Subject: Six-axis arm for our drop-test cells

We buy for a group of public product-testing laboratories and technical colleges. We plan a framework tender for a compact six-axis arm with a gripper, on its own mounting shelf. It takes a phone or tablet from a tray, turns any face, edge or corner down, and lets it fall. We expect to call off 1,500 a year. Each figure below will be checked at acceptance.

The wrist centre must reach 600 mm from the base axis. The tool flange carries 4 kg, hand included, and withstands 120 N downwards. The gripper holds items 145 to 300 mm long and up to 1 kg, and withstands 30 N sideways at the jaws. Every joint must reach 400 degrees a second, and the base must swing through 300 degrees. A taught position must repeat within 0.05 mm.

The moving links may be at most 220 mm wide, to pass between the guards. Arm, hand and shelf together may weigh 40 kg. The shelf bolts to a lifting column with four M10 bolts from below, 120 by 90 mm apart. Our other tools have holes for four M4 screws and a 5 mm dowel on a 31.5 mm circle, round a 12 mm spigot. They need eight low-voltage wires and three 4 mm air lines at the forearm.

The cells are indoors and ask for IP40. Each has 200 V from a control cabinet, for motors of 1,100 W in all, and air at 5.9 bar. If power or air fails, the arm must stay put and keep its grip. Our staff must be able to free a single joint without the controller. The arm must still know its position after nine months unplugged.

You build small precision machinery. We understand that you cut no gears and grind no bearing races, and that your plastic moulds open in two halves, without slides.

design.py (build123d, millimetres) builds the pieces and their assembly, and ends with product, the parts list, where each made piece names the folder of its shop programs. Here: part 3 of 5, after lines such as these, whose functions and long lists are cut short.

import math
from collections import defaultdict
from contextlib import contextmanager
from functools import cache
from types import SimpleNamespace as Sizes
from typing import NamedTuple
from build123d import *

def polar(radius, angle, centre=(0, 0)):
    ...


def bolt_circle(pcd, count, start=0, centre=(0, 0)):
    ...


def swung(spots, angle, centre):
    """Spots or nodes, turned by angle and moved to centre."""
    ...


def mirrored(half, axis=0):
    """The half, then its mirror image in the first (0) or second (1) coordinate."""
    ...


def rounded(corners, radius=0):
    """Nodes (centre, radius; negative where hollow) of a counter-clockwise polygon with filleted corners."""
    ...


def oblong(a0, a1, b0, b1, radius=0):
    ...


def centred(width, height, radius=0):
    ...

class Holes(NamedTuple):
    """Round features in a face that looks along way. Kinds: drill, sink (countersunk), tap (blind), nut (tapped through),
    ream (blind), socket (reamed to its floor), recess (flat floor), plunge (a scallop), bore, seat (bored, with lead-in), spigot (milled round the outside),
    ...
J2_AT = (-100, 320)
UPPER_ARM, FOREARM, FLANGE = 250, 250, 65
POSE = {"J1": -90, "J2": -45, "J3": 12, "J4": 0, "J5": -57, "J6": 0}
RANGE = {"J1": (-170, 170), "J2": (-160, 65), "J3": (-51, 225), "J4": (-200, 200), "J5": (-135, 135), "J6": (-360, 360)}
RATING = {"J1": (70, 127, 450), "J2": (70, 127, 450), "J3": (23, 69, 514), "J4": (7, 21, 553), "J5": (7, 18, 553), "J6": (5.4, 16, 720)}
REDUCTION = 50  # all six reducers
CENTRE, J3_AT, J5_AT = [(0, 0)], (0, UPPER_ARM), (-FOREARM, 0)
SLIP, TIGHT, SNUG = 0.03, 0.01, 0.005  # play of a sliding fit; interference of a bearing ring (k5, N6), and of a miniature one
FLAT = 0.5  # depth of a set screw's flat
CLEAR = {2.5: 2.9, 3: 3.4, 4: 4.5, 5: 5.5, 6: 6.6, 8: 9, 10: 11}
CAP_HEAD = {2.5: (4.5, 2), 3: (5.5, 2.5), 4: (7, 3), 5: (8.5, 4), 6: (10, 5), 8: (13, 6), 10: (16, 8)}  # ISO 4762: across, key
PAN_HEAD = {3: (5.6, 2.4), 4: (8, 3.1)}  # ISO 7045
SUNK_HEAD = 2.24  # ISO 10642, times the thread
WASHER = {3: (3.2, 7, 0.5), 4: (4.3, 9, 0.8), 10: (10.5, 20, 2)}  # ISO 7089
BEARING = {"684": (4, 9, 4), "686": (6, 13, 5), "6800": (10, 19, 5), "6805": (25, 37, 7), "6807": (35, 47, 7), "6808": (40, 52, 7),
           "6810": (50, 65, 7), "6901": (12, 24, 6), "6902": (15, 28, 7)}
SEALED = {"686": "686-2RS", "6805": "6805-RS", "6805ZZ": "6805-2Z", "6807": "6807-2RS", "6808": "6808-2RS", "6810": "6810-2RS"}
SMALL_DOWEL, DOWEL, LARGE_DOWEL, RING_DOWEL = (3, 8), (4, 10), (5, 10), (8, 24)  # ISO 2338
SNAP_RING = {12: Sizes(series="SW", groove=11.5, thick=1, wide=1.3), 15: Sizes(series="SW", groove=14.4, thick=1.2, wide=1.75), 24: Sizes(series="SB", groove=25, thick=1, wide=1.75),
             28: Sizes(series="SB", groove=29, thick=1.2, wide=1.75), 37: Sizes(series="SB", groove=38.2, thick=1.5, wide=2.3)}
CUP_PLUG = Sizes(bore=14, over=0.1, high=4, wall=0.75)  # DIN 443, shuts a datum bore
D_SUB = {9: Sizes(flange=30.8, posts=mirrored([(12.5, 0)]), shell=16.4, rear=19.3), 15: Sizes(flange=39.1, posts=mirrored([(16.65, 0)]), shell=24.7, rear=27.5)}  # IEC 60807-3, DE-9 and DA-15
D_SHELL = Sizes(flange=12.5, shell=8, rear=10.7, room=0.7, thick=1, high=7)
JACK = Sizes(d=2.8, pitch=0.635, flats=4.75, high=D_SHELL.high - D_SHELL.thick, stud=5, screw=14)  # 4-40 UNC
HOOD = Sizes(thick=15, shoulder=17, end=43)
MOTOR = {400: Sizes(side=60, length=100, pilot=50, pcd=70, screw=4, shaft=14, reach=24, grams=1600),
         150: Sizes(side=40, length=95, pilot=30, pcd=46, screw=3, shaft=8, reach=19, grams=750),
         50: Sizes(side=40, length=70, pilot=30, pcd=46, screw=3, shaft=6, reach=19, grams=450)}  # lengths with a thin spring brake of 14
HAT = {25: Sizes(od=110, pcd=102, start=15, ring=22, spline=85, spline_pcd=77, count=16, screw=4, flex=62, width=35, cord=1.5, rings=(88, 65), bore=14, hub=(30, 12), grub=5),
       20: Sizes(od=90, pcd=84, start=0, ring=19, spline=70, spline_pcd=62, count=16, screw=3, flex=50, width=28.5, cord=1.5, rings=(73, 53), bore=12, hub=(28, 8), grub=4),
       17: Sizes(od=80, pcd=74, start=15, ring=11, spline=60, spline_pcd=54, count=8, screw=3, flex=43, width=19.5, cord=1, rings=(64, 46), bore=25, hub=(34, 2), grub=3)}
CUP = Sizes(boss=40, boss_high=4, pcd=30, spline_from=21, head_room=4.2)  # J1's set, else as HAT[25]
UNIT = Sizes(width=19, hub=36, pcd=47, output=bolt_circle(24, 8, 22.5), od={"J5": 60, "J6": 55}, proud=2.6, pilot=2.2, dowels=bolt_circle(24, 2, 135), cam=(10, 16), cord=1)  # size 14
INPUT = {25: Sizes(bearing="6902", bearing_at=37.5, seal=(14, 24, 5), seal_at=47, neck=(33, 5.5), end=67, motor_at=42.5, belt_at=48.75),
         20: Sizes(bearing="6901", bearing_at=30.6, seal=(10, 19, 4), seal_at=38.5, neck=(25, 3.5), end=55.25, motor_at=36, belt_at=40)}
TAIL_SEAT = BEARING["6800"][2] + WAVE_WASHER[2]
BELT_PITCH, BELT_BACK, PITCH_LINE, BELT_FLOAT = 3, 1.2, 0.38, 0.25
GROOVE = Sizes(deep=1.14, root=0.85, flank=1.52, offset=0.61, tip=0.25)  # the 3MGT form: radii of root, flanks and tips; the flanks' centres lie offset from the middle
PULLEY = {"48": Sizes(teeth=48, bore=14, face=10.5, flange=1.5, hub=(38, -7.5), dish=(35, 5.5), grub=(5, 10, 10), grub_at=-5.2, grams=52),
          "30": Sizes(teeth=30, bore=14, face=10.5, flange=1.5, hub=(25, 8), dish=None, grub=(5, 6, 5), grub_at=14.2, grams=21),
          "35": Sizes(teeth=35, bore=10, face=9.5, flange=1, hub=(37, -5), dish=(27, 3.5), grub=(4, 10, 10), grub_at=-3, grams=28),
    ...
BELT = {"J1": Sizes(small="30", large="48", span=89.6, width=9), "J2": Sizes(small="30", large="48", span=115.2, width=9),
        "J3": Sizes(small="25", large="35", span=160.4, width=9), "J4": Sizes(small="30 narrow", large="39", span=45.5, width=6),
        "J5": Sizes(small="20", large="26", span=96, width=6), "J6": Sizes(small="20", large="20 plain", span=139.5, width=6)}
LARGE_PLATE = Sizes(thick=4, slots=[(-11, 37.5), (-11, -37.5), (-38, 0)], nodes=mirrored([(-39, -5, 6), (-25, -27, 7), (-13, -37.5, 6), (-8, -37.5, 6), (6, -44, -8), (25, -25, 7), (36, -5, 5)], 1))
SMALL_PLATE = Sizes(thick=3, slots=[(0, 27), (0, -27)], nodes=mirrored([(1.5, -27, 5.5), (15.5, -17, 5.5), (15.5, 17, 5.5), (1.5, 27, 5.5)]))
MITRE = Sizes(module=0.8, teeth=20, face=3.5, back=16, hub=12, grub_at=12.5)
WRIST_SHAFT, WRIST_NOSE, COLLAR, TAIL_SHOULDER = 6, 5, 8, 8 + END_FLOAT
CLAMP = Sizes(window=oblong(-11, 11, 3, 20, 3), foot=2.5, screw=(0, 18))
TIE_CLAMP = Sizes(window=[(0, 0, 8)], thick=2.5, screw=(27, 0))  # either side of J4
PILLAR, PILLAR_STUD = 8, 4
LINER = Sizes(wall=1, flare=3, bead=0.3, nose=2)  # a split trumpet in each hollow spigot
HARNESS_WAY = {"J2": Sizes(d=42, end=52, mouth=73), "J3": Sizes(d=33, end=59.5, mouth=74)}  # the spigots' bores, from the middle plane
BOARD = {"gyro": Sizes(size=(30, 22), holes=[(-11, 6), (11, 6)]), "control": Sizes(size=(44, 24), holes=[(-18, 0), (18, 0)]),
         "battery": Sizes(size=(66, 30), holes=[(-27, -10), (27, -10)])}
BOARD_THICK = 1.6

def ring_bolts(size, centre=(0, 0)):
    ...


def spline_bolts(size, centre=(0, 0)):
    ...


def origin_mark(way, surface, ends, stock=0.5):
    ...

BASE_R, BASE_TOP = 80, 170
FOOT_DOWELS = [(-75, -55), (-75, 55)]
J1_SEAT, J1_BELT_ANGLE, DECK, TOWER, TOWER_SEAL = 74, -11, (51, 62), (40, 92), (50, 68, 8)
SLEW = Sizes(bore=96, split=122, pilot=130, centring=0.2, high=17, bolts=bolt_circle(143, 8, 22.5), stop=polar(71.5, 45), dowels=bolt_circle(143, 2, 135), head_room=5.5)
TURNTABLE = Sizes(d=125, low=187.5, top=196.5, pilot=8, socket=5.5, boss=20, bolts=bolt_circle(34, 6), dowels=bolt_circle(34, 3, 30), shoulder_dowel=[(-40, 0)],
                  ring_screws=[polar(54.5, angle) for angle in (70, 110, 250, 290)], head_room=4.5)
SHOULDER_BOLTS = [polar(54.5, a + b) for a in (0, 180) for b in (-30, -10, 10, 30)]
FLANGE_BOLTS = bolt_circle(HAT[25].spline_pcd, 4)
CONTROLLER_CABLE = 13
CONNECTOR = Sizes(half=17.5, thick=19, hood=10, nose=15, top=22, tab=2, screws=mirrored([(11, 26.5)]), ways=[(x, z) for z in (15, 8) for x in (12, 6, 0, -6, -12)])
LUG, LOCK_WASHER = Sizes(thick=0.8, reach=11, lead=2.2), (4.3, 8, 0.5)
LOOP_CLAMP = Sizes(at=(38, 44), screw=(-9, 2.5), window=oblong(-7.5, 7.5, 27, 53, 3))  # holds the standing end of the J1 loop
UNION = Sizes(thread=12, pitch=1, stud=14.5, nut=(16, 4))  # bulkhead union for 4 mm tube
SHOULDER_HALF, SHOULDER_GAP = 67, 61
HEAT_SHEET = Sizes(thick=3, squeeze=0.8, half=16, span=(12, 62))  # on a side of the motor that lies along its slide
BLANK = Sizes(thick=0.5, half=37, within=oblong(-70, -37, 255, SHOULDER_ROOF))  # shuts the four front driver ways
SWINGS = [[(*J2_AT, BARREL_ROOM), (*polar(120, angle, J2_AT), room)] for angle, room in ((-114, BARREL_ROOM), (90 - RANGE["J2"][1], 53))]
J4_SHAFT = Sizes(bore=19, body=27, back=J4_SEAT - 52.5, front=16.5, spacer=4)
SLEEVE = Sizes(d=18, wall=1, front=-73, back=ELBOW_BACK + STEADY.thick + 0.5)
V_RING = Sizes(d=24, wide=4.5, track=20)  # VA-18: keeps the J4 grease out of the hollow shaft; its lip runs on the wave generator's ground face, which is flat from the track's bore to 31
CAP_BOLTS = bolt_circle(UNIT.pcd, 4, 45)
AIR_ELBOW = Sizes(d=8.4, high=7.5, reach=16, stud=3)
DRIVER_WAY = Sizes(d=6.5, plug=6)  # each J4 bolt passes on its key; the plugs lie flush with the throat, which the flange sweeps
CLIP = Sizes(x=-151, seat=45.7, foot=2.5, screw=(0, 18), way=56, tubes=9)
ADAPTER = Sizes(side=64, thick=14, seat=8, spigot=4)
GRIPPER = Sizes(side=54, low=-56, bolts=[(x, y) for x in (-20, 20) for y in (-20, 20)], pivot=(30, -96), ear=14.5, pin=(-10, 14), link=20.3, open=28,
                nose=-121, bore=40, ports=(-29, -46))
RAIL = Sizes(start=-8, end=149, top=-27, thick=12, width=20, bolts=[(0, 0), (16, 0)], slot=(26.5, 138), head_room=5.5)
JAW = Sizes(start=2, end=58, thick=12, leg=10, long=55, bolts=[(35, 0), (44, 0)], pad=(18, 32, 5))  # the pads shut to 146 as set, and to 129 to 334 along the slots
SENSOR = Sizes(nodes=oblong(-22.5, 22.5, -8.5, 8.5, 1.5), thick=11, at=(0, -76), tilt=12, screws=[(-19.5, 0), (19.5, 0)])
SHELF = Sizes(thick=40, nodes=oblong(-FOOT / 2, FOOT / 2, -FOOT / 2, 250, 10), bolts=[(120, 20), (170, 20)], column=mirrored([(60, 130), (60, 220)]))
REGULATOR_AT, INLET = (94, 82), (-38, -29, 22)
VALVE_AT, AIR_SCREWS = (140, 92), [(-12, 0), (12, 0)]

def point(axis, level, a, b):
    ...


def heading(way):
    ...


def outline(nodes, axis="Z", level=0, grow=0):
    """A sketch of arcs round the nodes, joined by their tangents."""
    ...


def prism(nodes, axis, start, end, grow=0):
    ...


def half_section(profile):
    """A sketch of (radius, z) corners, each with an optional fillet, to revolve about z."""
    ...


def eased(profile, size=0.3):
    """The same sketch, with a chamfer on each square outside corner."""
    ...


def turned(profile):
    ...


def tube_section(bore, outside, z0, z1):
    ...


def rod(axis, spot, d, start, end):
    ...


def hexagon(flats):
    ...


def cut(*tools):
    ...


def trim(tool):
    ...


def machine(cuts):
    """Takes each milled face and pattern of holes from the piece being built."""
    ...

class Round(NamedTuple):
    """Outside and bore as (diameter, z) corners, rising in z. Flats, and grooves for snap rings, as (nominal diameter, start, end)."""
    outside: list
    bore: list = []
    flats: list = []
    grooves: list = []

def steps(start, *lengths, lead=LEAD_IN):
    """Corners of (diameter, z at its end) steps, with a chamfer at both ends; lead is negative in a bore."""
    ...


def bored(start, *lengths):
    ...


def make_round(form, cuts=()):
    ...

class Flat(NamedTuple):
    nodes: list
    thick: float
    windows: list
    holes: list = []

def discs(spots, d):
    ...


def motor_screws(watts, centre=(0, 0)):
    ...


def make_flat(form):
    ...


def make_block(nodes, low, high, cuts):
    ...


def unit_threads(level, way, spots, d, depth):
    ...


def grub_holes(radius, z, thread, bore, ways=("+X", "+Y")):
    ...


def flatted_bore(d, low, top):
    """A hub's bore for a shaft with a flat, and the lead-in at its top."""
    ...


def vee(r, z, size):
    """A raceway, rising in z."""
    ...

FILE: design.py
def ring_groove(bore, cord, level, into):
    return turned([(bore / 2 + cord * x, level + into * cord * z) for x, z in ((-0.17, 0), (1.17, 0), (1.17, 0.78), (-0.17, 0.78))])


def spline_threads(size):
    return unit_threads(HAT[size].width, "+Z", spline_bolts(size), HAT[size].screw, min(14, HAT[size].width - 10))


def make_flexspline(size):
    """Hat flexspline with the outer ring of its crossed roller bearing."""
    hat = HAT[size]
    race, flex = hat.spline / 2 + 1, hat.flex / 2
    with BuildPart() as spline:
        revolve(eased([(hat.od / 2, 0), (hat.od / 2, hat.ring), (race, hat.ring), *vee(race, hat.ring / 2 + 1.7, 2.5)[::-1], (race, 2.6), (flex, 2.6), (flex, hat.width - 1),
                              (flex - 0.5, hat.width - 1), (flex - 0.5, 2), (race - 1.5, 2), (race - 1.5, 0)]), Axis.Z)
        cut(ring_groove(hat.rings[0], hat.cord, 0, 1))
        machine([Holes("bolts", "drill", "+Z", hat.ring, ring_bolts(size), CLEAR[hat.screw], hat.ring)])
    return spline.part

def make_circular_spline(size):
    """Circular spline with the inner ring of the bearing."""
    hat = HAT[size]
    race, flex = hat.spline / 2 + 0.97, hat.flex / 2
    with BuildPart() as spline:
        revolve(eased([(flex + 2, 3.5), (race, 3.5), *vee(race, hat.ring / 2 + 1.7, 2.5), (race, hat.ring), (hat.spline / 2, hat.ring), (hat.spline / 2, hat.width),
                              (flex + 0.1, hat.width), (flex + 0.1, hat.width - 10), (flex + 2, hat.width - 10)]), Axis.Z)
        cut(ring_groove(hat.rings[1], hat.cord, hat.width, -1))
        machine(spline_threads(size))
    return spline.part


def cam_grub_level(size):
    return HAT[size].hub[1] + HAT[size].grub + 1


def cam_threads(size):
    return grub_holes(HAT[size].hub[0] / 2, cam_grub_level(size), HAT[size].grub, HAT[size].bore)


def cam_rim(r, z0, z1):
    """A wave generator's thin ball bearing, from its underside round to its top."""
    return [(r - 5, z0), (r - 5, z0 + 1), (r - 1.5, z0 + 1), (r - 1.5, z0), (r, z0), (r, z1), (r - 1.5, z1), (r - 1.5, z1 - 1), (r - 5, z1 - 1), (r - 5, z1)]


def make_wave_generator(size):
    """J4's has a stepped bore: the step sits on the hollow shaft's end, and its outer face is the V-ring's track."""
    hat = HAT[size]
    (hub, low), under, top = hat.hub, hat.width - 9, hat.width - 1.5
    mouth = [(V_RING.track / 2, top), (V_RING.track / 2, J4_SHAFT.front), (hat.bore / 2, J4_SHAFT.front)] if size == 17 else [(hat.bore / 2, top)]
    with BuildPart() as cam:
        revolve(eased([(hat.bore / 2, under), *cam_rim(hat.flex / 2 - 0.55, under, top), *mouth]), Axis.Z)
        revolve(tube_section(hat.bore, hub, low, under + 1), Axis.Z)
        machine(cam_threads(size))
    return cam.part


def make_cup_flexspline():
    flex, top = HAT[25].flex / 2, HAT[25].width - 1
    with BuildPart() as cup:
        revolve(eased([(10, 0), (CUP.boss / 2, 0), (CUP.boss / 2, 2), (flex, 2), (flex, top), (flex - 0.5, top), (flex - 0.5, 2.6), (CUP.boss / 2, 2.6), (CUP.boss / 2, CUP.boss_high), (10, CUP.boss_high)]), Axis.Z)
        machine([Holes("bolts", "drill", "+Z", CUP.boss_high, bolt_circle(CUP.pcd, 8), CLEAR[6], CUP.boss_high)])
    return cup.part


CUP_THREADS = unit_threads(HAT[25].width, "+Z", FLANGE_BOLTS, 4, 11)


def make_cup_circular_spline():
    hat = HAT[25]
    with BuildPart() as spline:
        revolve(tube_section(hat.flex + 0.2, hat.spline, CUP.spline_from, hat.width), Axis.Z)
        cut(ring_groove(hat.rings[1], hat.cord, hat.width, -1), ring_groove(hat.rings[1], hat.cord, CUP.spline_from, 1))
        machine([Holes("heads", "recess", "+Z", hat.width, spline_bolts(25), 7.3, CUP.head_room), Holes("bolts", "drill", "+Z", hat.width, spline_bolts(25), CLEAR[4], 15), *CUP_THREADS])
    return spline.part


UNIT_OUTPUT = unit_threads(0, "-Z", UNIT.output, 2.5, 6.5)
J5_CASE_THREADS = unit_threads(UNIT.width, "+Z", CAP_BOLTS, 3, 9)
J6_HEADS = UNIT.proud + 3.2
UNIT_SEAL = {"J5": Sizes(bore=UNIT.hub, at=UNIT.width - 0.67, floor=UNIT.hub + 1.56), "J6": Sizes(bore=UNIT.od["J6"] - 2, at=16, floor=UNIT.od["J6"] - 1.56)}  # O-rings: round the J5 cap, and in the J6 housing


def make_wrist_reducer_case(joint):
    r, race, bolts = UNIT.od[joint] / 2, UNIT.hub / 2, bolt_circle(UNIT.pcd, 6, 30)
    with BuildPart() as case:
        revolve(eased([(r, UNIT.proud), (r, UNIT.width), (race, UNIT.width), (race, 16.5), (race - 0.4, 16.5), (race - 0.4, 11), (race + 0.03, 11), *vee(race + 0.03, 4.5, 1.5)[::-1], (race + 0.03, UNIT.proud)]), Axis.Z)
        groove = UNIT_SEAL[joint]
        cut(turned([(d / 2, groove.at + z) for d, z in mirrored([(groove.floor, 0.67), (groove.floor + (2 if joint == "J6" else -2), 0.67)], 1)]))
        machine(J5_CASE_THREADS if joint == "J5" else [Holes("heads", "recess", "-Z", 0, bolts, 6, J6_HEADS), Holes("bolts", "drill", "-Z", 0, bolts, CLEAR[3], UNIT.width)])
    return case.part


def make_wrist_flexspline():
    race, seat = UNIT.hub / 2, (BEARING["684"][1] - SNUG) / 2
    with BuildPart() as cup:
        revolve(eased([(0, 0), (race, 0), *vee(race, 4.5, 1.5), (race, 8), (race - 0.5, 8), (race - 0.5, 16.5), (race - 1, 16.5), (race - 1, 8), (seat, 8), (seat, 4), (3.5, 4), (3.5, 3), (0, 3)]), Axis.Z)
        machine([*UNIT_OUTPUT, Holes("dowels", "drill", "-Z", 0, UNIT.dowels, SMALL_DOWEL[0], 5.5)])
    return cup.part


def make_wrist_wave_generator():
    low, top = UNIT.cam
    with BuildPart() as cam:
        revolve(half_section([(0, low), *cam_rim(UNIT.hub / 2 - 1.05, low, top), (0, top)]), Axis.Z)
        cut(flatted_bore(WRIST_SHAFT, low, top))
    return cam.part


SLEW_THREADS = unit_threads(TURNTABLE.low, "+Z", SHOULDER_BOLTS, 5, 12) + unit_threads(TURNTABLE.low, "+Z", TURNTABLE.ring_screws, 4, 10)
SLEW_STOP = unit_threads(BASE_TOP + SLEW.high, "+Z", [SLEW.stop], 8, 13)


def make_slewing_outer_ring():
    race, top = SLEW.split / 2, BASE_TOP + SLEW.high
    with BuildPart() as ring:
        revolve(eased([(race, BASE_TOP - 2.5), (SLEW.pilot / 2, BASE_TOP - 2.5), (SLEW.pilot / 2, BASE_TOP), (BASE_R, BASE_TOP), (BASE_R, top - 0.6), (BASE_R - 0.6, top), (race, top), *vee(race, top - 8, 4)[::-1]]), Axis.Z)
        machine([Holes("heads", "recess", "+Z", top, SLEW.bolts, 9.5, SLEW.head_room), Holes("bolts", "drill", "+Z", top, SLEW.bolts, CLEAR[5], SLEW.high), *SLEW_STOP,
                 Holes("dowels", "drill", "+Z", top, SLEW.dowels, RING_DOWEL[0], SLEW.high), origin_mark("+Z", top, [(-BASE_R, 0), (-race - 3, 0)])])
    return ring.part


def make_slewing_inner_ring():
    race = SLEW.split / 2 - 0.03
    with BuildPart() as ring:
        revolve(eased([(SLEW.bore / 2, BASE_TOP + 1), (race, BASE_TOP + 1), *vee(race, BASE_TOP + SLEW.high - 8, 4), (race, TURNTABLE.low), (SLEW.bore / 2, TURNTABLE.low)]), Axis.Z)
        machine(SLEW_THREADS)
    return ring.part


def motor_threads(watts):
    return unit_threads(0, "+Z", motor_screws(watts), MOTOR[watts].screw, 8)


def motor_sockets(watts):
    """Mouths of the power and the encoder plug; both look along +x."""
    return [(MOTOR[watts].side * 0.2 + 4, y, 7 - MOTOR[watts].length) for y in (-6, 6)]


def make_motor(watts):
    """Stator, spring brake and encoder cap, with two keyed plugs."""
    size = MOTOR[watts]
    cap, brake = 14 - size.length, 30 - size.length
    with BuildPart() as case:
        for top, bottom, side in ((0, brake, size.side), (brake, brake - 1, size.side - 2), (brake - 1, cap, size.side)):
            with BuildSketch(Plane.XY.offset(top)) as section:
                Rectangle(side, side)
                chamfer(section.vertices(), 3.5)
            extrude(amount=bottom - top)
        add(rod("Z", (0, 0), size.pilot, 0, 2.5))
        with BuildSketch(Plane.XY.offset(cap)):
            Circle(size.side * 0.42)
            split(bisect_by=Plane.YZ.offset(size.side * 0.2 - 2), keep=Keep.BOTTOM)
        extrude(amount=-14)
        add([prism(rounded([(y - 4.5, z - 4), (y + 4.5, z - 4), (y + 4.5, z + 2), (y + 2.5, z + 4), (y - 4.5, z + 4)]), "X", x - 7, x) for x, y, z in motor_sockets(watts)])
        cut(rod("Z", (0, 0), size.shaft + 0.06, cap - 1, 3), rod("Z", (0, 0), size.side / 2 + 1, brake + 4 - 0.03, -9 + 0.03))
        machine(motor_threads(watts))
    return case.part


def make_rotor(watts):
    size = MOTOR[watts]
    return make_round(Round(steps(14 - size.length, (size.shaft, 34 - size.length), (size.side / 2, -9), (size.shaft, size.reach)), flats=[(size.shaft, 5, size.reach)]))


MITRE_THREADS = grub_holes(MITRE.hub / 2, MITRE.grub_at, 3, WRIST_SHAFT, ("+X",))


def make_mitre_gear():
    """Straight involute teeth; the cone's apex is the origin."""
    module, pitch_r, root2 = MITRE.module, MITRE.module * MITRE.teeth / 2, math.sqrt(2)
    cone = pitch_r * root2
    toe = 1 - MITRE.face / cone
    heel = lambda rise, k=1: (k * (pitch_r + rise / root2), k * (pitch_r - rise / root2))
    involute = lambda r: math.tan(a := math.acos(min(1, cone * math.cos(math.radians(20)) / r))) - a
    flank = []
    for rise in (module * k for k in (-1.25, -0.8, -0.4, 0, 0.4, 0.8, 1.2)):
        r, z = heel(rise)
        flank.append(polar(r / z, -math.degrees(math.pi / 2 / MITRE.teeth + 0.02 / pitch_r + root2 * (involute(cone + rise) - involute(cone)))))
    gap = Solid.make_loft([Wire.make_polygon([(x * z, y * z, z) for x, y in mirrored(flank, 1)]) for z in (4, 9.5)], ruled=True)
    bore, hub, back = WRIST_SHAFT / 2, MITRE.hub / 2, heel(-1.8 * module)
    with BuildPart() as gear:
        revolve(half_section([(bore, back[1] * toe), heel(-1.8 * module, toe), heel(module, toe), heel(module), back, (hub, back[1]), (hub, MITRE.back - 0.5), (COLLAR / 2, MITRE.back - 0.5), (COLLAR / 2, MITRE.back), (bore, MITRE.back)]), Axis.Z)
        with PolarLocations(0, MITRE.teeth):
            add(gap, mode=Mode.SUBTRACT)
        machine(MITRE_THREADS)
    return gear.part


def pulley_radius(kind):
    return PULLEY[kind].teeth * BELT_PITCH / 2 / math.pi - PITCH_LINE


def pulley_threads(kind):
    size = PULLEY[kind]
    return grub_holes(size.hub[0] / 2, size.grub_at, size.grub[0], size.bore) if size.hub else []


def belt_groove(radius):
    """A sketch of one groove, on the x axis of a wheel: a root arc, two flank arcs and two tip arcs, each tangent to the next."""
    size = GROOVE
    root = Vector(radius - size.deep + size.root, 0)
    flank = root + Vector(math.sqrt((size.flank - size.root) ** 2 - size.offset ** 2), -size.offset)
    inner, apart = radius - size.tip, size.flank + size.tip
    tip = flank.normalized().rotate(Axis.Z, math.degrees(math.acos((flank.length ** 2 + inner ** 2 - apart ** 2) / (2 * flank.length * inner)))) * inner
    low, high, rim = flank + (root - flank).normalized() * size.flank, flank + (tip - flank).normalized() * size.flank, tip.normalized() * radius
    with BuildSketch() as groove:
        with BuildLine():
            RadiusArc((radius - size.deep, 0), low, size.root)
            RadiusArc(low, high, size.flank)
            RadiusArc(high, rim, -size.tip)
            Polyline(rim, (radius + 1, rim.Y), (radius + 1, 0))
            mirror(about=Plane.XZ)
        make_face()
    return groove.sketch


def make_pulley(kind):
    """Teeth from z = 0 up, the flange under them."""
    size, radius = PULLEY[kind], pulley_radius(kind)
    groove = belt_groove(radius)
    with BuildPart() as pulley:
        with BuildSketch():
            Circle(radius)
            with PolarLocations(0, size.teeth):
                add(groove, mode=Mode.SUBTRACT)
        extrude(amount=size.face)
        add(rod("Z", (0, 0), round(2 * radius + 4), -size.flange, 0))
        if size.hub:
            d, length = size.hub
            root = size.face if length > 0 else -size.flange
            add(rod("Z", (0, 0), d, root, root + length))
            ends = min(root + length, -size.flange), max(root + length, size.face - (size.dish[1] if size.dish else 0))
            cut(make_round(Round(bored(ends[0], (size.bore, ends[1])))))
        else:
            cut(flatted_bore(size.bore, -size.flange, size.face))
        if size.dish:
            cut(rod("Z", (0, 0), size.dish[0], size.face - size.dish[1], size.face))
        machine(pulley_threads(kind))
    return pulley.part


def make_belt(joint):
    """The belt's back; its teeth lie in the pulleys' grooves"""
    size = BELT[joint]
    wheels = [(0, 0, pulley_radius(size.large)), (size.span, 0, pulley_radius(size.small))]
    with BuildPart() as belt:
        extrude(outline(wheels, grow=BELT_BACK), size.width, dir=(0, 0, 1))
        extrude(outline(wheels), size.width, dir=(0, 0, 1), mode=Mode.SUBTRACT)
    return belt.part


def make_bearing_ring(kind, outer):
    bore, outside, width = BEARING[kind]
    race, seat = bore / 2 + 0.16 * (outside - bore) + 0.03 * outer, (outside if outer else bore) / 2
    with BuildPart() as ring:
        revolve(eased([(seat, 0), (race, 0), *vee(race, width / 2, 0.06 * (outside - bore)), (race, width), (seat, width)]), Axis.Z)
    return ring.part


def make_shaft_seal(bore, outside, width):
    r, rim = bore / 2, outside / 2
    with BuildPart() as seal:
        revolve(eased([(rim, 0), (rim, width), (r + 0.6, width), (r - 0.15, width * 0.3), (r + 0.6, 0.5), (r + 1.6, 0.5), (r + 1.8, width - 1.2), (rim - 1.3, width - 1.2), (rim - 1.3, 0)]), Axis.Z)
    return seal.part


def make_v_ring():
    """Drawn free: it stretches 4 % on the sleeve, and its lip gives 0.5 at the wave generator's face."""
    r, rim, lip = 0.96 * SLEEVE.d / 2, V_RING.d / 2, V_RING.wide + 0.5
    with BuildPart() as ring:
        revolve(half_section([(r, 0), (rim, 0), (rim, 2.6), (r + 1.2, 2.6), (rim, lip - 0.5), (rim - 0.3, lip), (r, 3)]), Axis.Z)
    return ring.part


def make_o_ring(bore, cord):
    with BuildPart() as ring:
        Torus((bore + cord) / 2, cord / 2)
    return ring.part


def shank(d, length):
    return [(0, -length), (0.38 * d, -length), (d / 2, 0.12 * d - length)]


def make_cap_screw(d, length):
    head, key = CAP_HEAD[d]
    with BuildPart() as screw:
        revolve(half_section([*shank(d, length), (d / 2, 0), (head / 2, 0), (head / 2, 0.9 * d), (head / 2 - 0.09 * d, d), (0, d)]), Axis.Z)
        cut(prism(hexagon(key), "Z", 0.45 * d, d))
    return screw.part


def make_pan_screw(d, length):
    head, high = PAN_HEAD[d]
    with BuildPart() as screw:
        revolve(half_section([*shank(d, length), (d / 2, 0), (head / 2, 0), (head / 2, 0.45 * high), (0.42 * head, 0.8 * high), (0.3 * head, high), (0, high)]), Axis.Z)
        with BuildSketch(Plane.XY.offset(high)):
            Rectangle(head / 2, d / 5)
            Rectangle(d / 5, head / 2)
        extrude(amount=-0.6 * high, mode=Mode.SUBTRACT)
    return screw.part


def make_sunk_screw(d, length):
    head = SUNK_HEAD * d
    with BuildPart() as screw:
        revolve(half_section([*shank(d, length), (d / 2, (d - head) / 2), (head / 2, 0), (0, 0)]), Axis.Z)
        cut(prism(hexagon(d / 2 + 0.5), "Z", -0.44 * d, 0))
    return screw.part


def make_set_screw(d, length):
    with BuildPart() as screw:
        revolve(half_section([*shank(d, length), (d / 2, 0), (0, 0)]), Axis.Z)
        cut(prism(hexagon(d / 2), "Z", -0.39 * min(length, d + 1), 0))
    return screw.part


def make_dowel(d, length):
    return make_round(Round(steps(0, (d, length), lead=d / 10)))


def make_pillar(flats, high, stud_length, thread):
    with BuildPart() as pillar:
        extrude(outline(hexagon(flats)), high, dir=(0, 0, 1))
        add(rod("Z", (0, 0), 3, -stud_length, 0))
        cut(rod("Z", (0, 0), thread, high / 4, high))
    return pillar.part


def collet_end(d, length):
    return (d, length - 3), (d - 3, length - 1.5), (d - 1, length)


def make_base_air_fitting():
    return make_round(Round(steps(-UNION.stud, (UNION.thread, 0), *collet_end(15, 18)), steps(-UNION.stud, (4.1, 0), (3, 3), (4.1, 18), lead=0)))


def make_arm_air_fitting():
    return make_round(Round(steps(-AIR_ELBOW.stud, (5, 0), *collet_end(9, 10)), steps(-AIR_ELBOW.stud, (2.5, 2), (4.1, 10), lead=0)))


def make_air_elbow():
    size = AIR_ELBOW
    with BuildPart() as elbow:
        revolve(half_section([(0, -size.stud), (2.5, -size.stud), (2.5, 0), (3.8, 0), (3.8, 3), (3, 3), (3, size.high), (0, size.high)]), Axis.Z)
        add(rod("X", (0, size.high), size.d, -4, size.reach))
        fillet(elbow.edges().group_by(Axis.X)[0], 3.4)
        cut(rod("Z", (0, 0), 2.5, -size.stud, size.high), rod("X", (0, size.high), 4.1, -1.5, size.reach))
    return elbow.part


def make_vent_plug():
    return make_round(Round(steps(-10, (UNION.thread, 0), (22, 2), (15, 5))))


def make_bulkhead_nut():
    return make_flat(Flat(hexagon(UNION.nut[0]), UNION.nut[1], discs(CENTRE, UNION.thread)))


def make_cable_gland():
    with BuildPart() as gland:
        revolve(half_section([(10, -9), (12.5, -9), (12.5, 0), (15, 0), (15, 14), (17, 14), (17, 35.5, 5), (9, 35.5), (9, 34), (CONTROLLER_CABLE / 2, 34), (CONTROLLER_CABLE / 2, 20), (10, 20)]), Axis.Z)
        add([prism(hexagon(32), "Z", *span) - rod("Z", (0, 0), 22, *span) for span in ((0, 5), (14, 30))])
    return gland.part


def make_gland_nut():
    return make_flat(Flat(hexagon(30), 5, discs(CENTRE, 25)))


def make_earth_lug():
    with BuildPart() as lug:
        extrude(outline([(0, 0, 4), (LUG.reach - 2, 0, 1.5)]), LUG.thick, dir=(0, 0, 1))
        add(rod("X", (0, LUG.lead), 4, 5.5, LUG.reach))
        cut(rod("Z", (0, 0), LOCK_WASHER[0], 0, LUG.thick))
    return lug.part


def d_shell(pins):
    half = D_SUB[pins].shell / 2
    return rounded(mirrored([(half - 1, -D_SHELL.shell / 2), (half + 0.4, D_SHELL.shell / 2)]), 2)


def make_d_sub_socket(pins):
    size = D_SUB[pins]
    with BuildPart() as socket:
        extrude(outline(centred(size.flange, D_SHELL.flange, 1)), D_SHELL.thick, dir=(0, 0, 1))
        extrude(outline(d_shell(pins)), D_SHELL.high, dir=(0, 0, 1))
        extrude(outline(centred(size.rear, D_SHELL.rear, 2.5)), 6, dir=(0, 0, -1))
        cut(*(rod("Z", spot, 3.1, 0, D_SHELL.thick) for spot in size.posts))
        cut(*(rod("Z", (1.385 * (k - pins // 2), -1.42 if k % 2 else 1.42), 1.1, 3, D_SHELL.high) for k in range(pins)))
    return socket.part


def make_user_plug():
    with BuildPart() as plug:
        extrude(outline(d_shell(9), "Z", 2, 0.6), D_SHELL.high - 2, dir=(0, 0, 1))
        extrude(outline(d_shell(9), grow=0.1), D_SHELL.high, dir=(0, 0, 1), mode=Mode.SUBTRACT)
        extrude(outline(centred(D_SUB[9].flange, HOOD.thick, 2), "Z", D_SHELL.high), HOOD.shoulder - D_SHELL.high, dir=(0, 0, 1))
        loft([outline(centred(wide, HOOD.thick - 1, 2), "Z", z) for z, wide in ((HOOD.shoulder, 19), (HOOD.end, 12))], ruled=True)
        machine([Holes("jack screws", "drill", "+Z", HOOD.shoulder, D_SUB[9].posts, 3.1, HOOD.shoulder - D_SHELL.high)])
    return plug.part


def make_jack_screw():
    with BuildPart() as screw:
        revolve(half_section([*shank(JACK.d, JACK.screw), (JACK.d / 2, 0), (2.4, 0), (2.4, 2.5), (0, 2.5)]), Axis.Z)
        cut(prism(centred(6, 0.8), "Z", 1.5, 2.5))
    return screw.part


CONNECTOR_THREAD = unit_threads(CONNECTOR.nose, "-Y", [(0, CONNECTOR.thick / 2)], 3, CONNECTOR.top - CONNECTOR.nose)
CONNECTOR_BODY = oblong(-CONNECTOR.half, CONNECTOR.half, 0, CONNECTOR.thick, 1.5)
# Two shells: the power harness's nose is too high for the signal socket, the signal nose too wide for the power socket. A cut corner keeps each from being turned over.
CONNECTOR_NOSE = {"Harness": rounded([(-14, 1.5), (14, 1.5), (14, 14.5), (11, 17.5), (-14, 17.5)], 0.5), "Signal": rounded([(-16, 3.5), (16, 3.5), (16, 15.5), (-13, 15.5), (-16, 12.5)], 0.5)}


def make_harness_socket(kind):
    """It lies on z = 0, and its leads leave along +y."""
    size = CONNECTOR
    with BuildPart() as socket:
        extrude(outline(CONNECTOR_BODY, "Y", size.hood), size.top - size.hood, dir=(0, 1, 0))
        extrude(outline(oblong(-15, 15, size.top - 3, size.top + 8, 2)), size.tab, dir=(0, 0, 1))
        cut(prism(CONNECTOR_NOSE[kind], "Y", size.hood, size.nose, 0.15))
        machine([*CONNECTOR_THREAD, Holes("screws", "drill", "+Z", size.tab, size.screws, CLEAR[3], size.tab)])
    return socket.part


def make_harness_plug(kind):
    """The controller's cable enters its hood along z; a screw in the middle draws it home."""
    size = CONNECTOR
    with BuildPart() as plug:
        extrude(outline(CONNECTOR_BODY, "Y"), size.hood, both=True)
        add([prism(CONNECTOR_NOSE[kind], "Y", size.hood, size.nose), rod("Z", (0, 0), CONTROLLER_CABLE + 3, -6, 0)])
        cut(rod("Y", (0, size.thick / 2), CLEAR[3], -size.hood, size.nose))
    return plug.part


def make_hose_clip():
    way = CLIP.way - CLIP.seat
    with BuildPart() as clip:
        extrude(outline(oblong(-4.5, 4.5, -14, 22.5, 2.5)), CLIP.foot, dir=(0, 0, 1))
        extrude(outline(oblong(-13, 13, 0.5, way + 3.5, 2), "X"), 2.4, both=True)
        extrude(outline(mirrored([(CLIP.tubes, way, 2.1)]), "X"), 5, both=True, mode=Mode.SUBTRACT)
        cut(rod("Z", CLIP.screw, CLEAR[3], 0, CLIP.foot))
    return clip.part


def make_grommet(hole, window, length):
    """Its rounded lip lies on z = 0; drawn free, a little over its hole."""
    with BuildPart() as grommet:
        extrude(outline(hole, grow=1.2), 2, dir=(0, 0, 1))
        extrude(outline(hole, grow=0.05), length, dir=(0, 0, -1))
        extrude(outline(window), length + 2, both=True, mode=Mode.SUBTRACT)
        fillet(grommet.faces().sort_by(Axis.Z)[-1].inner_wires()[0].edges(), 1.4)
    return grommet.part


def make_loop_clamp():
    with BuildPart() as clamp:
        extrude(outline([(0, 0, 6), (*LOOP_CLAMP.screw, 4)]), CLAMP.foot, dir=(0, 0, 1))
        extrude(outline(centred(7, 8, 1)), 26.5, dir=(0, 0, 1))
        extrude(outline(LOOP_CLAMP.window, "X", grow=1.2), 4, both=True)
        extrude(outline(LOOP_CLAMP.window, "X"), 5, both=True, mode=Mode.SUBTRACT)
        cut(rod("Z", LOOP_CLAMP.screw, CLEAR[3], 0, CLAMP.foot))
    return clamp.part


def make_harness_clamp():
    with BuildPart() as clamp:
        extrude(outline(oblong(-5, 5, -13, 23, 2.5)), CLAMP.foot, dir=(0, 0, 1))
        extrude(outline(CLAMP.window, "X", grow=1.2), 4, both=True)
        extrude(outline(CLAMP.window, "X"), 5, both=True, mode=Mode.SUBTRACT)
        cut(rod("Z", CLAMP.screw, CLEAR[3], 0, CLAMP.foot))
    return clamp.part


def make_tie_clamp():
    """The tie, as drawn tight, and the arm that holds it."""
    size = TIE_CLAMP
    with BuildPart() as clamp:
        extrude([outline(size.window, grow=1.2), outline([(8, 0, 4), (*size.screw, 4)])], size.thick, dir=(0, 0, 1))
        extrude(outline(size.window), size.thick, dir=(0, 0, 1), mode=Mode.SUBTRACT)
        cut(rod("Z", size.screw, CLEAR[3], 0, size.thick))
    return clamp.part


def make_heat_sheet():
    return make_block(oblong(*HEAT_SHEET.span, -HEAT_SHEET.half, HEAT_SHEET.half), 0, HEAT_SHEET.thick, [])


def make_soft_pad(width, height, thick):
    return make_block(centred(width, height), 0, thick, [])


def make_shoulder_blank():
    """As it lies, folded over the ridge in the swing gap."""
    with BuildPart() as blank:
        for grow, mode in ((0, Mode.ADD), (-BLANK.thick, Mode.SUBTRACT)):
            for swing in SWINGS:
                extrude(outline(swing, "Y", grow=grow), BLANK.half, both=True, mode=mode)
        trim(prism(BLANK.within, "Y", -SHOULDER_HALF, SHOULDER_HALF))
    return blank.part


def make_blanking_plug():
    return make_round(Round(steps(-DRIVER_WAY.plug, (DRIVER_WAY.d + 0.2, 0))))


def make_snap_ring(seat):
    """As it lies in its groove."""
    size = SNAP_RING[seat]
    floor = size.groove / 2
    edge = floor + math.copysign(size.wide, seat - size.groove)
    with BuildPart() as ring:
        revolve(half_section([(floor, 0), (edge, 0), (edge, size.thick), (floor, size.thick)]), Axis.Z, 335)
    return ring.part


def make_cup_plug():
    r, high, wall = (CUP_PLUG.bore + CUP_PLUG.over) / 2, CUP_PLUG.high, CUP_PLUG.wall
    with BuildPart() as plug:
        revolve(half_section([(0, -high), (r, -high, wall + 0.4), (r, 0), (r - wall, 0), (r - wall, wall - high, 0.4), (0, wall - high)]), Axis.Z)
    return plug.part


def make_liner(joint):
    """Its trumpet lies on the flared mouth at z = 0, and a bead catches behind the spigot's end; drawn free, a little over its bore."""
    way, size = HARNESS_WAY[joint], LINER
    r, inner, end = way.d / 2 + 0.05, way.d / 2 - size.wall, way.end - way.mouth
    rim = r + size.flare + 1.5
    with BuildPart() as liner:
        revolve(half_section([(rim, 0), (rim, size.wall, 0.8), (inner, size.wall, size.flare + size.wall), (inner, end - size.nose, 0.7), (r - 0.2, end - size.nose),
                              (r + size.bead, end), (r, end), (r, 0, size.flare)]), Axis.Z)
    return liner.part


def make_part_sensor():
    return make_flat(Flat(SENSOR.nodes, SENSOR.thick, discs(SENSOR.screws, 3.2)))


def make_lamp_holder():
    return make_round(Round(steps(-9, (8, 0), (14, 6))))


def make_lamp_lens():
    with BuildPart() as lens:
        revolve(half_section([(0, 6), (5.5, 6), (5.5, 12.5, 4.5), (0, 12.5)]), Axis.Z)
    return lens.part


AIR_THREADS = unit_threads(0, "-Z", AIR_SCREWS, 4, 9)


def make_filter_regulator():
    """Its back lies on z = 0, its knob, with a lock in its end, points along +y and its gauge along +z."""
    with BuildPart() as unit:
        extrude(outline(oblong(-20, 20, -22, 22, 3)), 42, dir=(0, 0, 1))
        add([rod("Y", (0, 22), d, *span) for d, span in ((35, (22, 38)), (29, (38, 60)), (12, (60, 63)), (30, (-58, -22)), (10, (-72, -58)))])
        fillet(unit.edges().filter_by(GeomType.CIRCLE).filter_by(lambda e: e.radius > 14 and abs(e.center().Y) > 55), 4)
        add([rod("X", (0, 22), 13, INLET[0], 26), rod("Y", INLET[::2], 15, INLET[1], 8)])
        add([rod("Z", (0, 0), d, *span) for d, span in ((14, (42, 54)), (35, (54, 76)), (38, (76, 80)))])
        machine(AIR_THREADS)
    return unit.part


def make_solenoid_valve():
    with BuildPart() as valve:
        extrude(outline(oblong(-22, 22, -9, 9, 1.5)), 26, dir=(0, 0, 1))
        extrude([outline(oblong(*coil, -7.5, 7.5, 1.5), "Z", 2) for coil in ((-48, -22), (22, 48))], 22, dir=(0, 0, 1))
        machine(AIR_THREADS)
    return valve.part


def toggle(angle):
    """With a finger opened by angle: its link pin (x, z), and the height of the rod's pin."""
    x, z = swung([GRIPPER.pin], angle, GRIPPER.pivot)[0]
    return (x, z), z - math.sqrt(GRIPPER.link ** 2 - x ** 2)


LINK_PIN, ROD_PIN = toggle(GRIPPER.open)
STROKE, PISTON = toggle(0)[1] - ROD_PIN, (-48, -40)
GRIP_AT = GRIPPER.pivot[1] + RAIL.top - RAIL.thick - JAW.long + JAW.pad[1] / 2
PORT_Y = -GRIPPER.side / 2 - 9
SENSOR_THREADS = unit_threads(-15, "-Y", swung(SENSOR.screws, SENSOR.tilt, SENSOR.at), 3, 6)
FINGER_THREADS = unit_threads(RAIL.top, "-Z", RAIL.bolts, 5, 8)


def make_gripper_body():
    half, (x, z), top = GRIPPER.side / 2, GRIPPER.pivot, -ADAPTER.thick
    with BuildPart() as body:
        extrude(outline(oblong(-half, half, -half, half, 5), "Z", GRIPPER.low), top - GRIPPER.low, dir=(0, 0, 1))
        cut(*(rod("Z", spot, 4.5, GRIPPER.low, top) for angle in range(0, 360, 90) for spot in swung([(half - 1, -12), (half - 1, 12)], angle, (0, 0))))
        add(prism(oblong(-half, half, -15, 15), "Z", GRIPPER.low - 12, GRIPPER.low))
        ear = [(14, GRIPPER.low - 4, 2), (x, z, GRIPPER.ear), (x + 14, z + 27, -15), (half - 2, GRIPPER.low - 4, 2)]
        add([Rot(0, 0, turn) * piece for turn in (0, 180) for piece in (prism(ear, "Y", 9.05, 15), prism(ear, "Y", -15, -9.05), rod("Y", (x, z), 8, -19, 19), rod("Y", (x, z), 15, 15, 16.5), rod("Y", (x, z), 15, -16.5, -15))])
        add([piece for level in GRIPPER.ports for piece in (rod("Y", (0, level), 13, PORT_Y - 7, -half), rod("Y", (0, level), 8, PORT_Y - 16, -half), rod("X", (PORT_Y, level), 9.5, 0, 22))])
        cut(rod("Z", (0, 0), GRIPPER.bore, PISTON[0], PISTON[1] + STROKE), rod("Z", (0, 0), 14.06, GRIPPER.low - 12, PISTON[0]))
        machine([Holes("bolts", "drill", "+Z", top, GRIPPER.bolts, CLEAR[5], top - GRIPPER.low), Holes("heads", "recess", "-Z", GRIPPER.low, GRIPPER.bolts, 9, 7), *SENSOR_THREADS])
    return body.part


def make_gripper_piston():
    with BuildPart() as piston:
        revolve(half_section([(0, ROD_PIN + 14), (7, ROD_PIN + 14), (7, PISTON[0]), (GRIPPER.bore / 2 - 0.03, PISTON[0]), (GRIPPER.bore / 2 - 0.03, PISTON[1]), (0, PISTON[1])]), Axis.Z)
        add(prism(oblong(-7.5, 7.5, -8, 8), "Z", GRIPPER.nose, ROD_PIN + 16))
        cut(prism(oblong(-8, 8, -4.1, 4.1), "Z", ROD_PIN - 6, ROD_PIN + 14))
        add(rod("Y", (0, ROD_PIN), 5, -8, 8))
    return piston.part


def make_gripper_finger():
    """About its pivot, as closed."""
    with BuildPart() as finger:
        extrude(outline([(RAIL.start + 1, RAIL.top + 1, 1), (23, RAIL.top + 1, 1), (22, RAIL.top + 9, 2), (0, 0, 10), (*GRIPPER.pin, 5)], "Y"), 9, both=True)
        cut(rod("Y", (0, 0), 8.06, -9, 9), prism([(*GRIPPER.pin, 6), (-22, 0, 8)], "Y", -4.1, 4.1))
        add(rod("Y", GRIPPER.pin, 5, -9, 9))
        machine(FINGER_THREADS)
    return finger.part


def make_gripper_link():
    return make_flat(Flat([(0, 0, 4.2), (GRIPPER.link, 0, 4.2)], 3.5, discs([(0, 0), (GRIPPER.link, 0)], 5.06)))


# ---------------------------------------------------------------- where the links stand
SHOULDER = Pos(0, 0, SHELF.thick)
BASE = SHOULDER * Rot(0, 0, -POSE["J1"])
ARM = SHOULDER * Pos(J2_AT[0], 0, J2_AT[1]) * Rot(0, POSE["J2"], 0)
ELBOW = ARM * Pos(0, 0, UPPER_ARM) * Rot(0, POSE["J3"], 0)
FORE = ELBOW * Rot(-POSE["J4"], 0, 0)
HEAD = FORE * Pos(-FOREARM, 0, 0) * Rot(0, POSE["J5"], 0)
HAND = HEAD * Pos(-FLANGE, 0, 0) * Rot(0, 90, 0) * Rot(0, 0, -POSE["J6"])
LINK = {"base": BASE, "shoulder": SHOULDER, "upper arm": ARM, "elbow": ELBOW, "forearm": FORE, "wrist": HEAD, "flange": HAND}

places, bodies = defaultdict(list), defaultdict(list)
joins, joints, couples, drives, loops, benches, standard = [], [], [], [], [], [[]], {}


def frame(way, level, spot=(0, 0), turn=0):
    """A place whose z looks along way."""
    return Plane(point(way, level, *spot), x_dir=point(way, 0, *polar(1, turn)), z_dir=heading(way)).location


def on(link, *where):
    return LINK[link] * frame(*where)


def up(z):
    return Pos(0, 0, z)


def numbers(vector):
    return [round(v, 5) for v in vector]


def world(place, spot=(0, 0, 0)):
    return (place * Pos(*spot)).position


def along(place, way=(0, 0, 1)):
    return numbers(world(place, way) - place.position)


FLIP = Rot(180, 0, 0)


# ---------------------------------------------------------------- steps of assembly
def new(name, body, place):
    places[name].append(place)
    bodies[body].append(f"{name}-{len(places[name])}")
    return bodies[body][-1]


def step(names, place, side=1, travel=40):
    benches[-1].append({"put": names, "from": along(place, (0, 0, side)), "travel": travel})


def fit(name, body, place, side=1, travel=60, toward=None):
    """One copy, which comes along its own z, or along the z of toward."""
    step([copy := new(name, body, place)], toward or place, side, travel)
    return copy


def thread_in(copy, place, *moves):
    """One copy, which would leave by these moves."""
    benches[-1].append({"put": [copy], "path": [along(place, move) for move in moves]})
    return copy


@contextmanager
def aside(name, place=None, side=1, travel=80, path=None):
    benches.append([])
    yield
    group = {"group": name, "steps": benches.pop()}
    benches[-1] += [group, {"put": ["@" + name], **({"path": path} if path else {"from": along(place, (0, 0, side)), "travel": travel})}]


def stock_item(kind, norm, size):
    standard[f"{kind} {size}"] = {"bought": f"{norm} {size}", **({} if norm == "ORING" else {"finish": "zinc steel"})}
    return f"{kind} {size}"


def screws(d, length, body, place, spots, kind="Cap", washers=False, travel=None):
    """A pattern of screws whose heads, or washers, bear on the place's z = 0."""
    seats = [place * Pos(*spot) for spot in spots]
    bolt(d, length, body, seats, kind, washers, travel)


def bolt(d, length, body, seats, kind="Cap", washers=False, travel=None):
    """All but the pan screws go in with medium thread locker."""
    if washers:
        step([new(stock_item("Washer", "ISO7089", f"M{d}"), body, seat) for seat in seats], seats[0], travel=travel or length + 30)
        seats = [seat * up(WASHER[d][2]) for seat in seats]
    name = stock_item(f"{kind} screw", {"Cap": "ISO4762", "Pan": "ISO7045", "Sunk": "ISO10642", "Set": "ISO4026"}[kind], f"M{d}x{length}")
    step([new(name, body, seat) for seat in seats], seats[0], travel=travel or length + 30)


def link_screws(d, length, link, way, level, spots, **words):
    bolt(d, length, link, [on(link, way, level, spot) for spot in spots], **words)


def set_screws(thread, length, body, place, z, bore, pad=False, second=0):
    """One screw on the shaft's flat; a second, of its own length, on its round, through a brass pad on the large drives."""
    bolt(thread, length, body, [place * frame("+X", bore / 2 - FLAT + length, (0, z))], "Set", travel=length + 12)
    if pad:
        fit("Brass pad", body, place * frame("+Y", bore / 2, (0, z)), travel=length + 12)
    if second:
        bolt(thread, second, body, [place * frame("+Y", bore / 2 + 2 * pad + second, (0, z))], "Set", travel=length + 12)


def dowels(link, way, level, spots, holder, size=DOWEL):
    seats = [on(link, way, level, spot) * up(-size[1] / 2) for spot in spots]
    pins = [new(stock_item("Dowel", "ISO2338", f"{size[0]}x{size[1]}"), link, seat) for seat in seats]
    step(pins, seats[0])
    joins.extend([pin, holder, "press"] for pin in pins)


def bearing(kind, place, outer_body, inner_body, side=1, housing=None, shaft=None, travel=60):
    """A ring is pressed where its housing or shaft is named; the other one slides on its seat."""
    rings = [new(f"Bearing {kind} {ring} ring", body, place) for ring, body in (("outer", outer_body), ("inner", inner_body))]
    standard.update({ring.rpartition("-")[0]: {"bought": f"ball bearing {SEALED[kind]}" if kind in SEALED else f"BEARING {kind}", "finish": "steel"} for ring in rings})
    step(rings, place, side, travel)
    joins.extend([ring, holder, "press"] for ring, holder in zip(rings, (housing, shaft)) if holder)


def snap_ring(seat, body, face, side, toward=None):
    """It lies against a bearing's face, on that side of it."""
    size = SNAP_RING[seat]
    fit(f"Snap ring {size.series}{seat}", body, face * up(min(0, side * size.thick)), toward or side)

def seal(size, place, housing, body, travel=40):
    name = "Shaft seal {}x{}x{}".format(*size)
    standard[name] = {"bought": "radial shaft seal {} x {} x {}".format(*size), "material": "rubber NBR", "finish": "black rubber"}
    joins.append([fit(name, body, place, travel=travel), housing, "press"])


def o_ring(size, which, body, place, side):
    """It lies in the groove of a reducer's face, which looks along side."""
    hat = HAT[size]
    fit(stock_item("O-ring", "ORING", f"{hat.rings[which]}x{hat.cord}"), body, place * up(-side * 0.28 * hat.cord), side, 20)


def hinge(name, parent, child, place, **words):
    joints.append({"name": name, "type": "hinge", "on": parent, "moves": child, "at": numbers(place.position), "axis": along(place), **words})


def axis(joint, parent, child, place):
    hinge(joint, parent, child, place, range=[end - POSE[joint] for end in RANGE[joint]])


def reduction(joint, link, place, cam, flexspline, ratio=-REDUCTION):
    hinge(f"{joint} input", link, f"{joint} input", place)
    couples.append({"follows": f"{joint} input", "drive": joint, "ratio": ratio, "between": [cam, flexspline], "unit": True})


def pulley(kind, body, place, side, pad=False):
    size = PULLEY[kind]
    copy = fit(f"Pulley {kind}", body, place, side, 30)
    if size.hub:
        set_screws(*size.grub[:2], body, place, size.grub_at, size.bore, pad, size.grub[2])
    return copy


def driven_pulley(joint, body, belt_place, pressed_on=None):
    """Its flange lies outboard of the belt, the motor pulley's inboard."""
    copy = pulley(BELT[joint].large, body, belt_place * up(BELT[joint].width + BELT_FLOAT) * FLIP, -1, joint in ("J1", "J2", "J3"))
    if pressed_on:
        joins.append([copy, pressed_on, "press"])
    return copy


sockets = {}


def motor_unit(joint, link, watts, face, plate, plate_place, belt_at, plugs, **way_in):
    """Motor, plate and pulley, built on the bench. plugs: the angle at which its sockets look."""
    size, rotor = MOTOR[watts], f"{joint} rotor"
    thick = (LARGE_PLATE if watts == 400 else SMALL_PLATE).thick
    case = face * Rot(0, 0, plugs)
    with aside(f"{joint} motor unit", face, travel=size.length + 30, **way_in):
        step(pair := [new(f"Motor {watts} W", link, case), new(f"Rotor {watts} W", rotor, face)], face)
        fit(plate, link, plate_place, toward=face)
        screws(size.screw, thick + 5 + (watts == 400), link, face * up(thick), motor_screws(watts), "Sunk")
        if joint == "J2":
            joins.append([fit("Heat sheet", link, LOBE_PLACE * frame("-Z", -size.side / 2, (BELT[joint].span, 0), 90)), pair[0], "glue"])
        wheel = pulley(BELT[joint].small, rotor, face * up(belt_at - BELT_FLOAT), 1)
    hinge(rotor, link, rotor, face)
    rated, peak, speed = RATING[joint]
    drives.append({"joint": joint, "by": pair, "rated": rated, "peak": peak, "speed": speed, "brake": True, **({"with": "J5"} if joint == "J6" else {})})
    sockets[joint] = [[(link, world(case, (x + reach, y, z))) for reach in (15 if watts == 50 else 24, 0)] for x, y, z in motor_sockets(watts)]
    return wheel


def belt(joint, link, place, wheels, shaft=None):
    copy = new(f"{joint} belt", link, place)
    benches[-1].append({"put": [copy], "in_place": "wound"})  # endless: slipped over the pulleys, and tensioned by sliding the motor
    couples.append({"follows": f"{joint} rotor", "drive": shaft or f"{joint} input", "between": wheels, "belt": copy})


def board(kind, link, place, way_out=((0, 0, 110),)):
    holes = BOARD[kind].holes
    step([new("Board pillar", link, place * Pos(*spot)) for spot in holes], place, travel=110)
    thread_in(new(f"{kind.capitalize()} board", link, place * up(PILLAR)), place, *way_out)
    screws(3, 6, link, place * up(PILLAR + BOARD_THICK), holes, "Pan", travel=110)
    return place * up(PILLAR + BOARD_THICK)


def stick(name, link, place, holder):
    joins.append([fit(name, link, place, travel=20), holder, "glue"])


def hat_reducer(size, place, outer, inner, length):
    hat = HAT[size]
    with aside(f"size {size} reducer", place):
        step(parts := [new(f"Flexspline {size}", outer, place), new(f"Circular spline {size}", inner[0], inner[1])], place)
        o_ring(size, 0, outer, place, -1)
        o_ring(size, 1, inner[0], place * up(hat.width), 1)
    screws(hat.screw, length, outer, place * up(hat.ring), ring_bolts(size))
    return parts[0]


def wave_generator(size, body, place, side):
    hat, length = HAT[size], 4 if size == 17 else 6
    cam = fit(f"Wave generator {size}", body, place, side)
    set_screws(hat.grub, length, body, place, cam_grub_level(size), hat.bore, size != 17, length)
    return cam


def input_unit(joint, size, name, place, link, output, cheek):
    """The shaft goes into its cheek from the reducer's side, and two snap rings fix it. The tail bearing is pressed on last, with the shaft's nose on an anvil."""
    body, sizes = f"{joint} input", INPUT[size]
    bore, outside, wide = BEARING[sizes.bearing]
    with aside(f"{joint} input shaft", place, -1):
        shaft = fit(name, body, place)
        bearing(sizes.bearing, seat := place * up(sizes.bearing_at), link, body, shaft=shaft)
        snap_ring(bore, body, seat * up(wide), 1)
    snap_ring(outside, link, seat, -1)
    seal(sizes.seal, place * up(sizes.seal_at), cheek, link)
    cam = wave_generator(size, body, place, -1)
    bearing("6800", place * up(-BEARING["6800"][2]), output, body, -1, shaft=shaft)
    return cam


def tail_washer(link, place, casting):
    """The plug of the datum bore, and the wave washer over it."""
    joins.append([fit("Cup plug", link, floor := place * up(-TAIL_SEAT)), casting, "press"])
    fit("Wave washer", link, floor)


def d_sub_socket(name, pins, link, place):
    fit(name, link, place, travel=20)
    step([new("Jack post", link, place * Pos(*spot, D_SHELL.thick)) for spot in D_SUB[pins].posts], place, travel=15)


def unit_o_ring(joint, body, place):
    fit(stock_item("O-ring", "ORING", f"{UNIT_SEAL[joint].bore}x{UNIT.cord}"), body, place * up(UNIT_SEAL[joint].at), travel=20)


def wrist_cam(body, place, shaft):
    """Pressed up to the collar on the bench: the fit carries the torque without play, and the flat backs it up."""
    joins.append([fit("Wrist wave generator", body, place, -1), shaft, "press"])


def grommet(kind, link, place, holder, way_out=((0, 0, 30),)):
    joins.append([thread_in(new(f"{kind} grommet", link, place), place, *way_out), holder, "press"])


wraps = {}


def wrap(link, place, window, span, clamp):
    """Silicone tape, wound between and round the degreased leads until they overfill the clamp. They run along the place's z."""
    wraps[link] = Sizes(place=place, window=window, span=span)
    benches[-1].append({"put": [copy := new(f"{link.capitalize()} wrap", link, place)], "in_place": "wound"})
    joins.append([copy, clamp, "clamp"])


def tie_clamp(link, place, span, way_out):
    clamp = thread_in(new("Tie clamp", link, place), place, *way_out)
    screws(3, 8, link, place * up(TIE_CLAMP.thick), [TIE_CLAMP.screw])
    wrap(link, place, TIE_CLAMP.window, span, clamp)


def liner(joint, link, centre, plate):
    joins.append([fit(f"{joint} liner", link, on(link, "-Y", -HARNESS_WAY[joint].mouth, centre), travel=40), plate, "press"])


def earth_stud(link, place, length=8):
    """A lug on bare metal, under a screw of its own. Returns the last corners of its wire."""
    fit("Earth lock washer", link, place)
    fit("Earth lug", link, lug := place * up(LOCK_WASHER[2]))
    screws(4, length, link, lug * up(LUG.thick), CENTRE, "Pan", washers=True)
    return [(link, world(lug, (LUG.reach + beyond, 0, LUG.lead))) for beyond in (7, 0)]


earths = {}

# ---------------------------------------------------------------- J1 and the base
J1_DRIVE, J1_OUT = on("base", "-Z", J1_SEAT), on("shoulder", "-Z", J1_SEAT)
axis("J1", "base", "shoulder", on("base", "+Z", BASE_TOP + SLEW.high / 2))
fit("Shelf", "base", up(0))
dowels("base", "+Z", 0, FOOT_DOWELS, "Shelf-1", (6, 14))
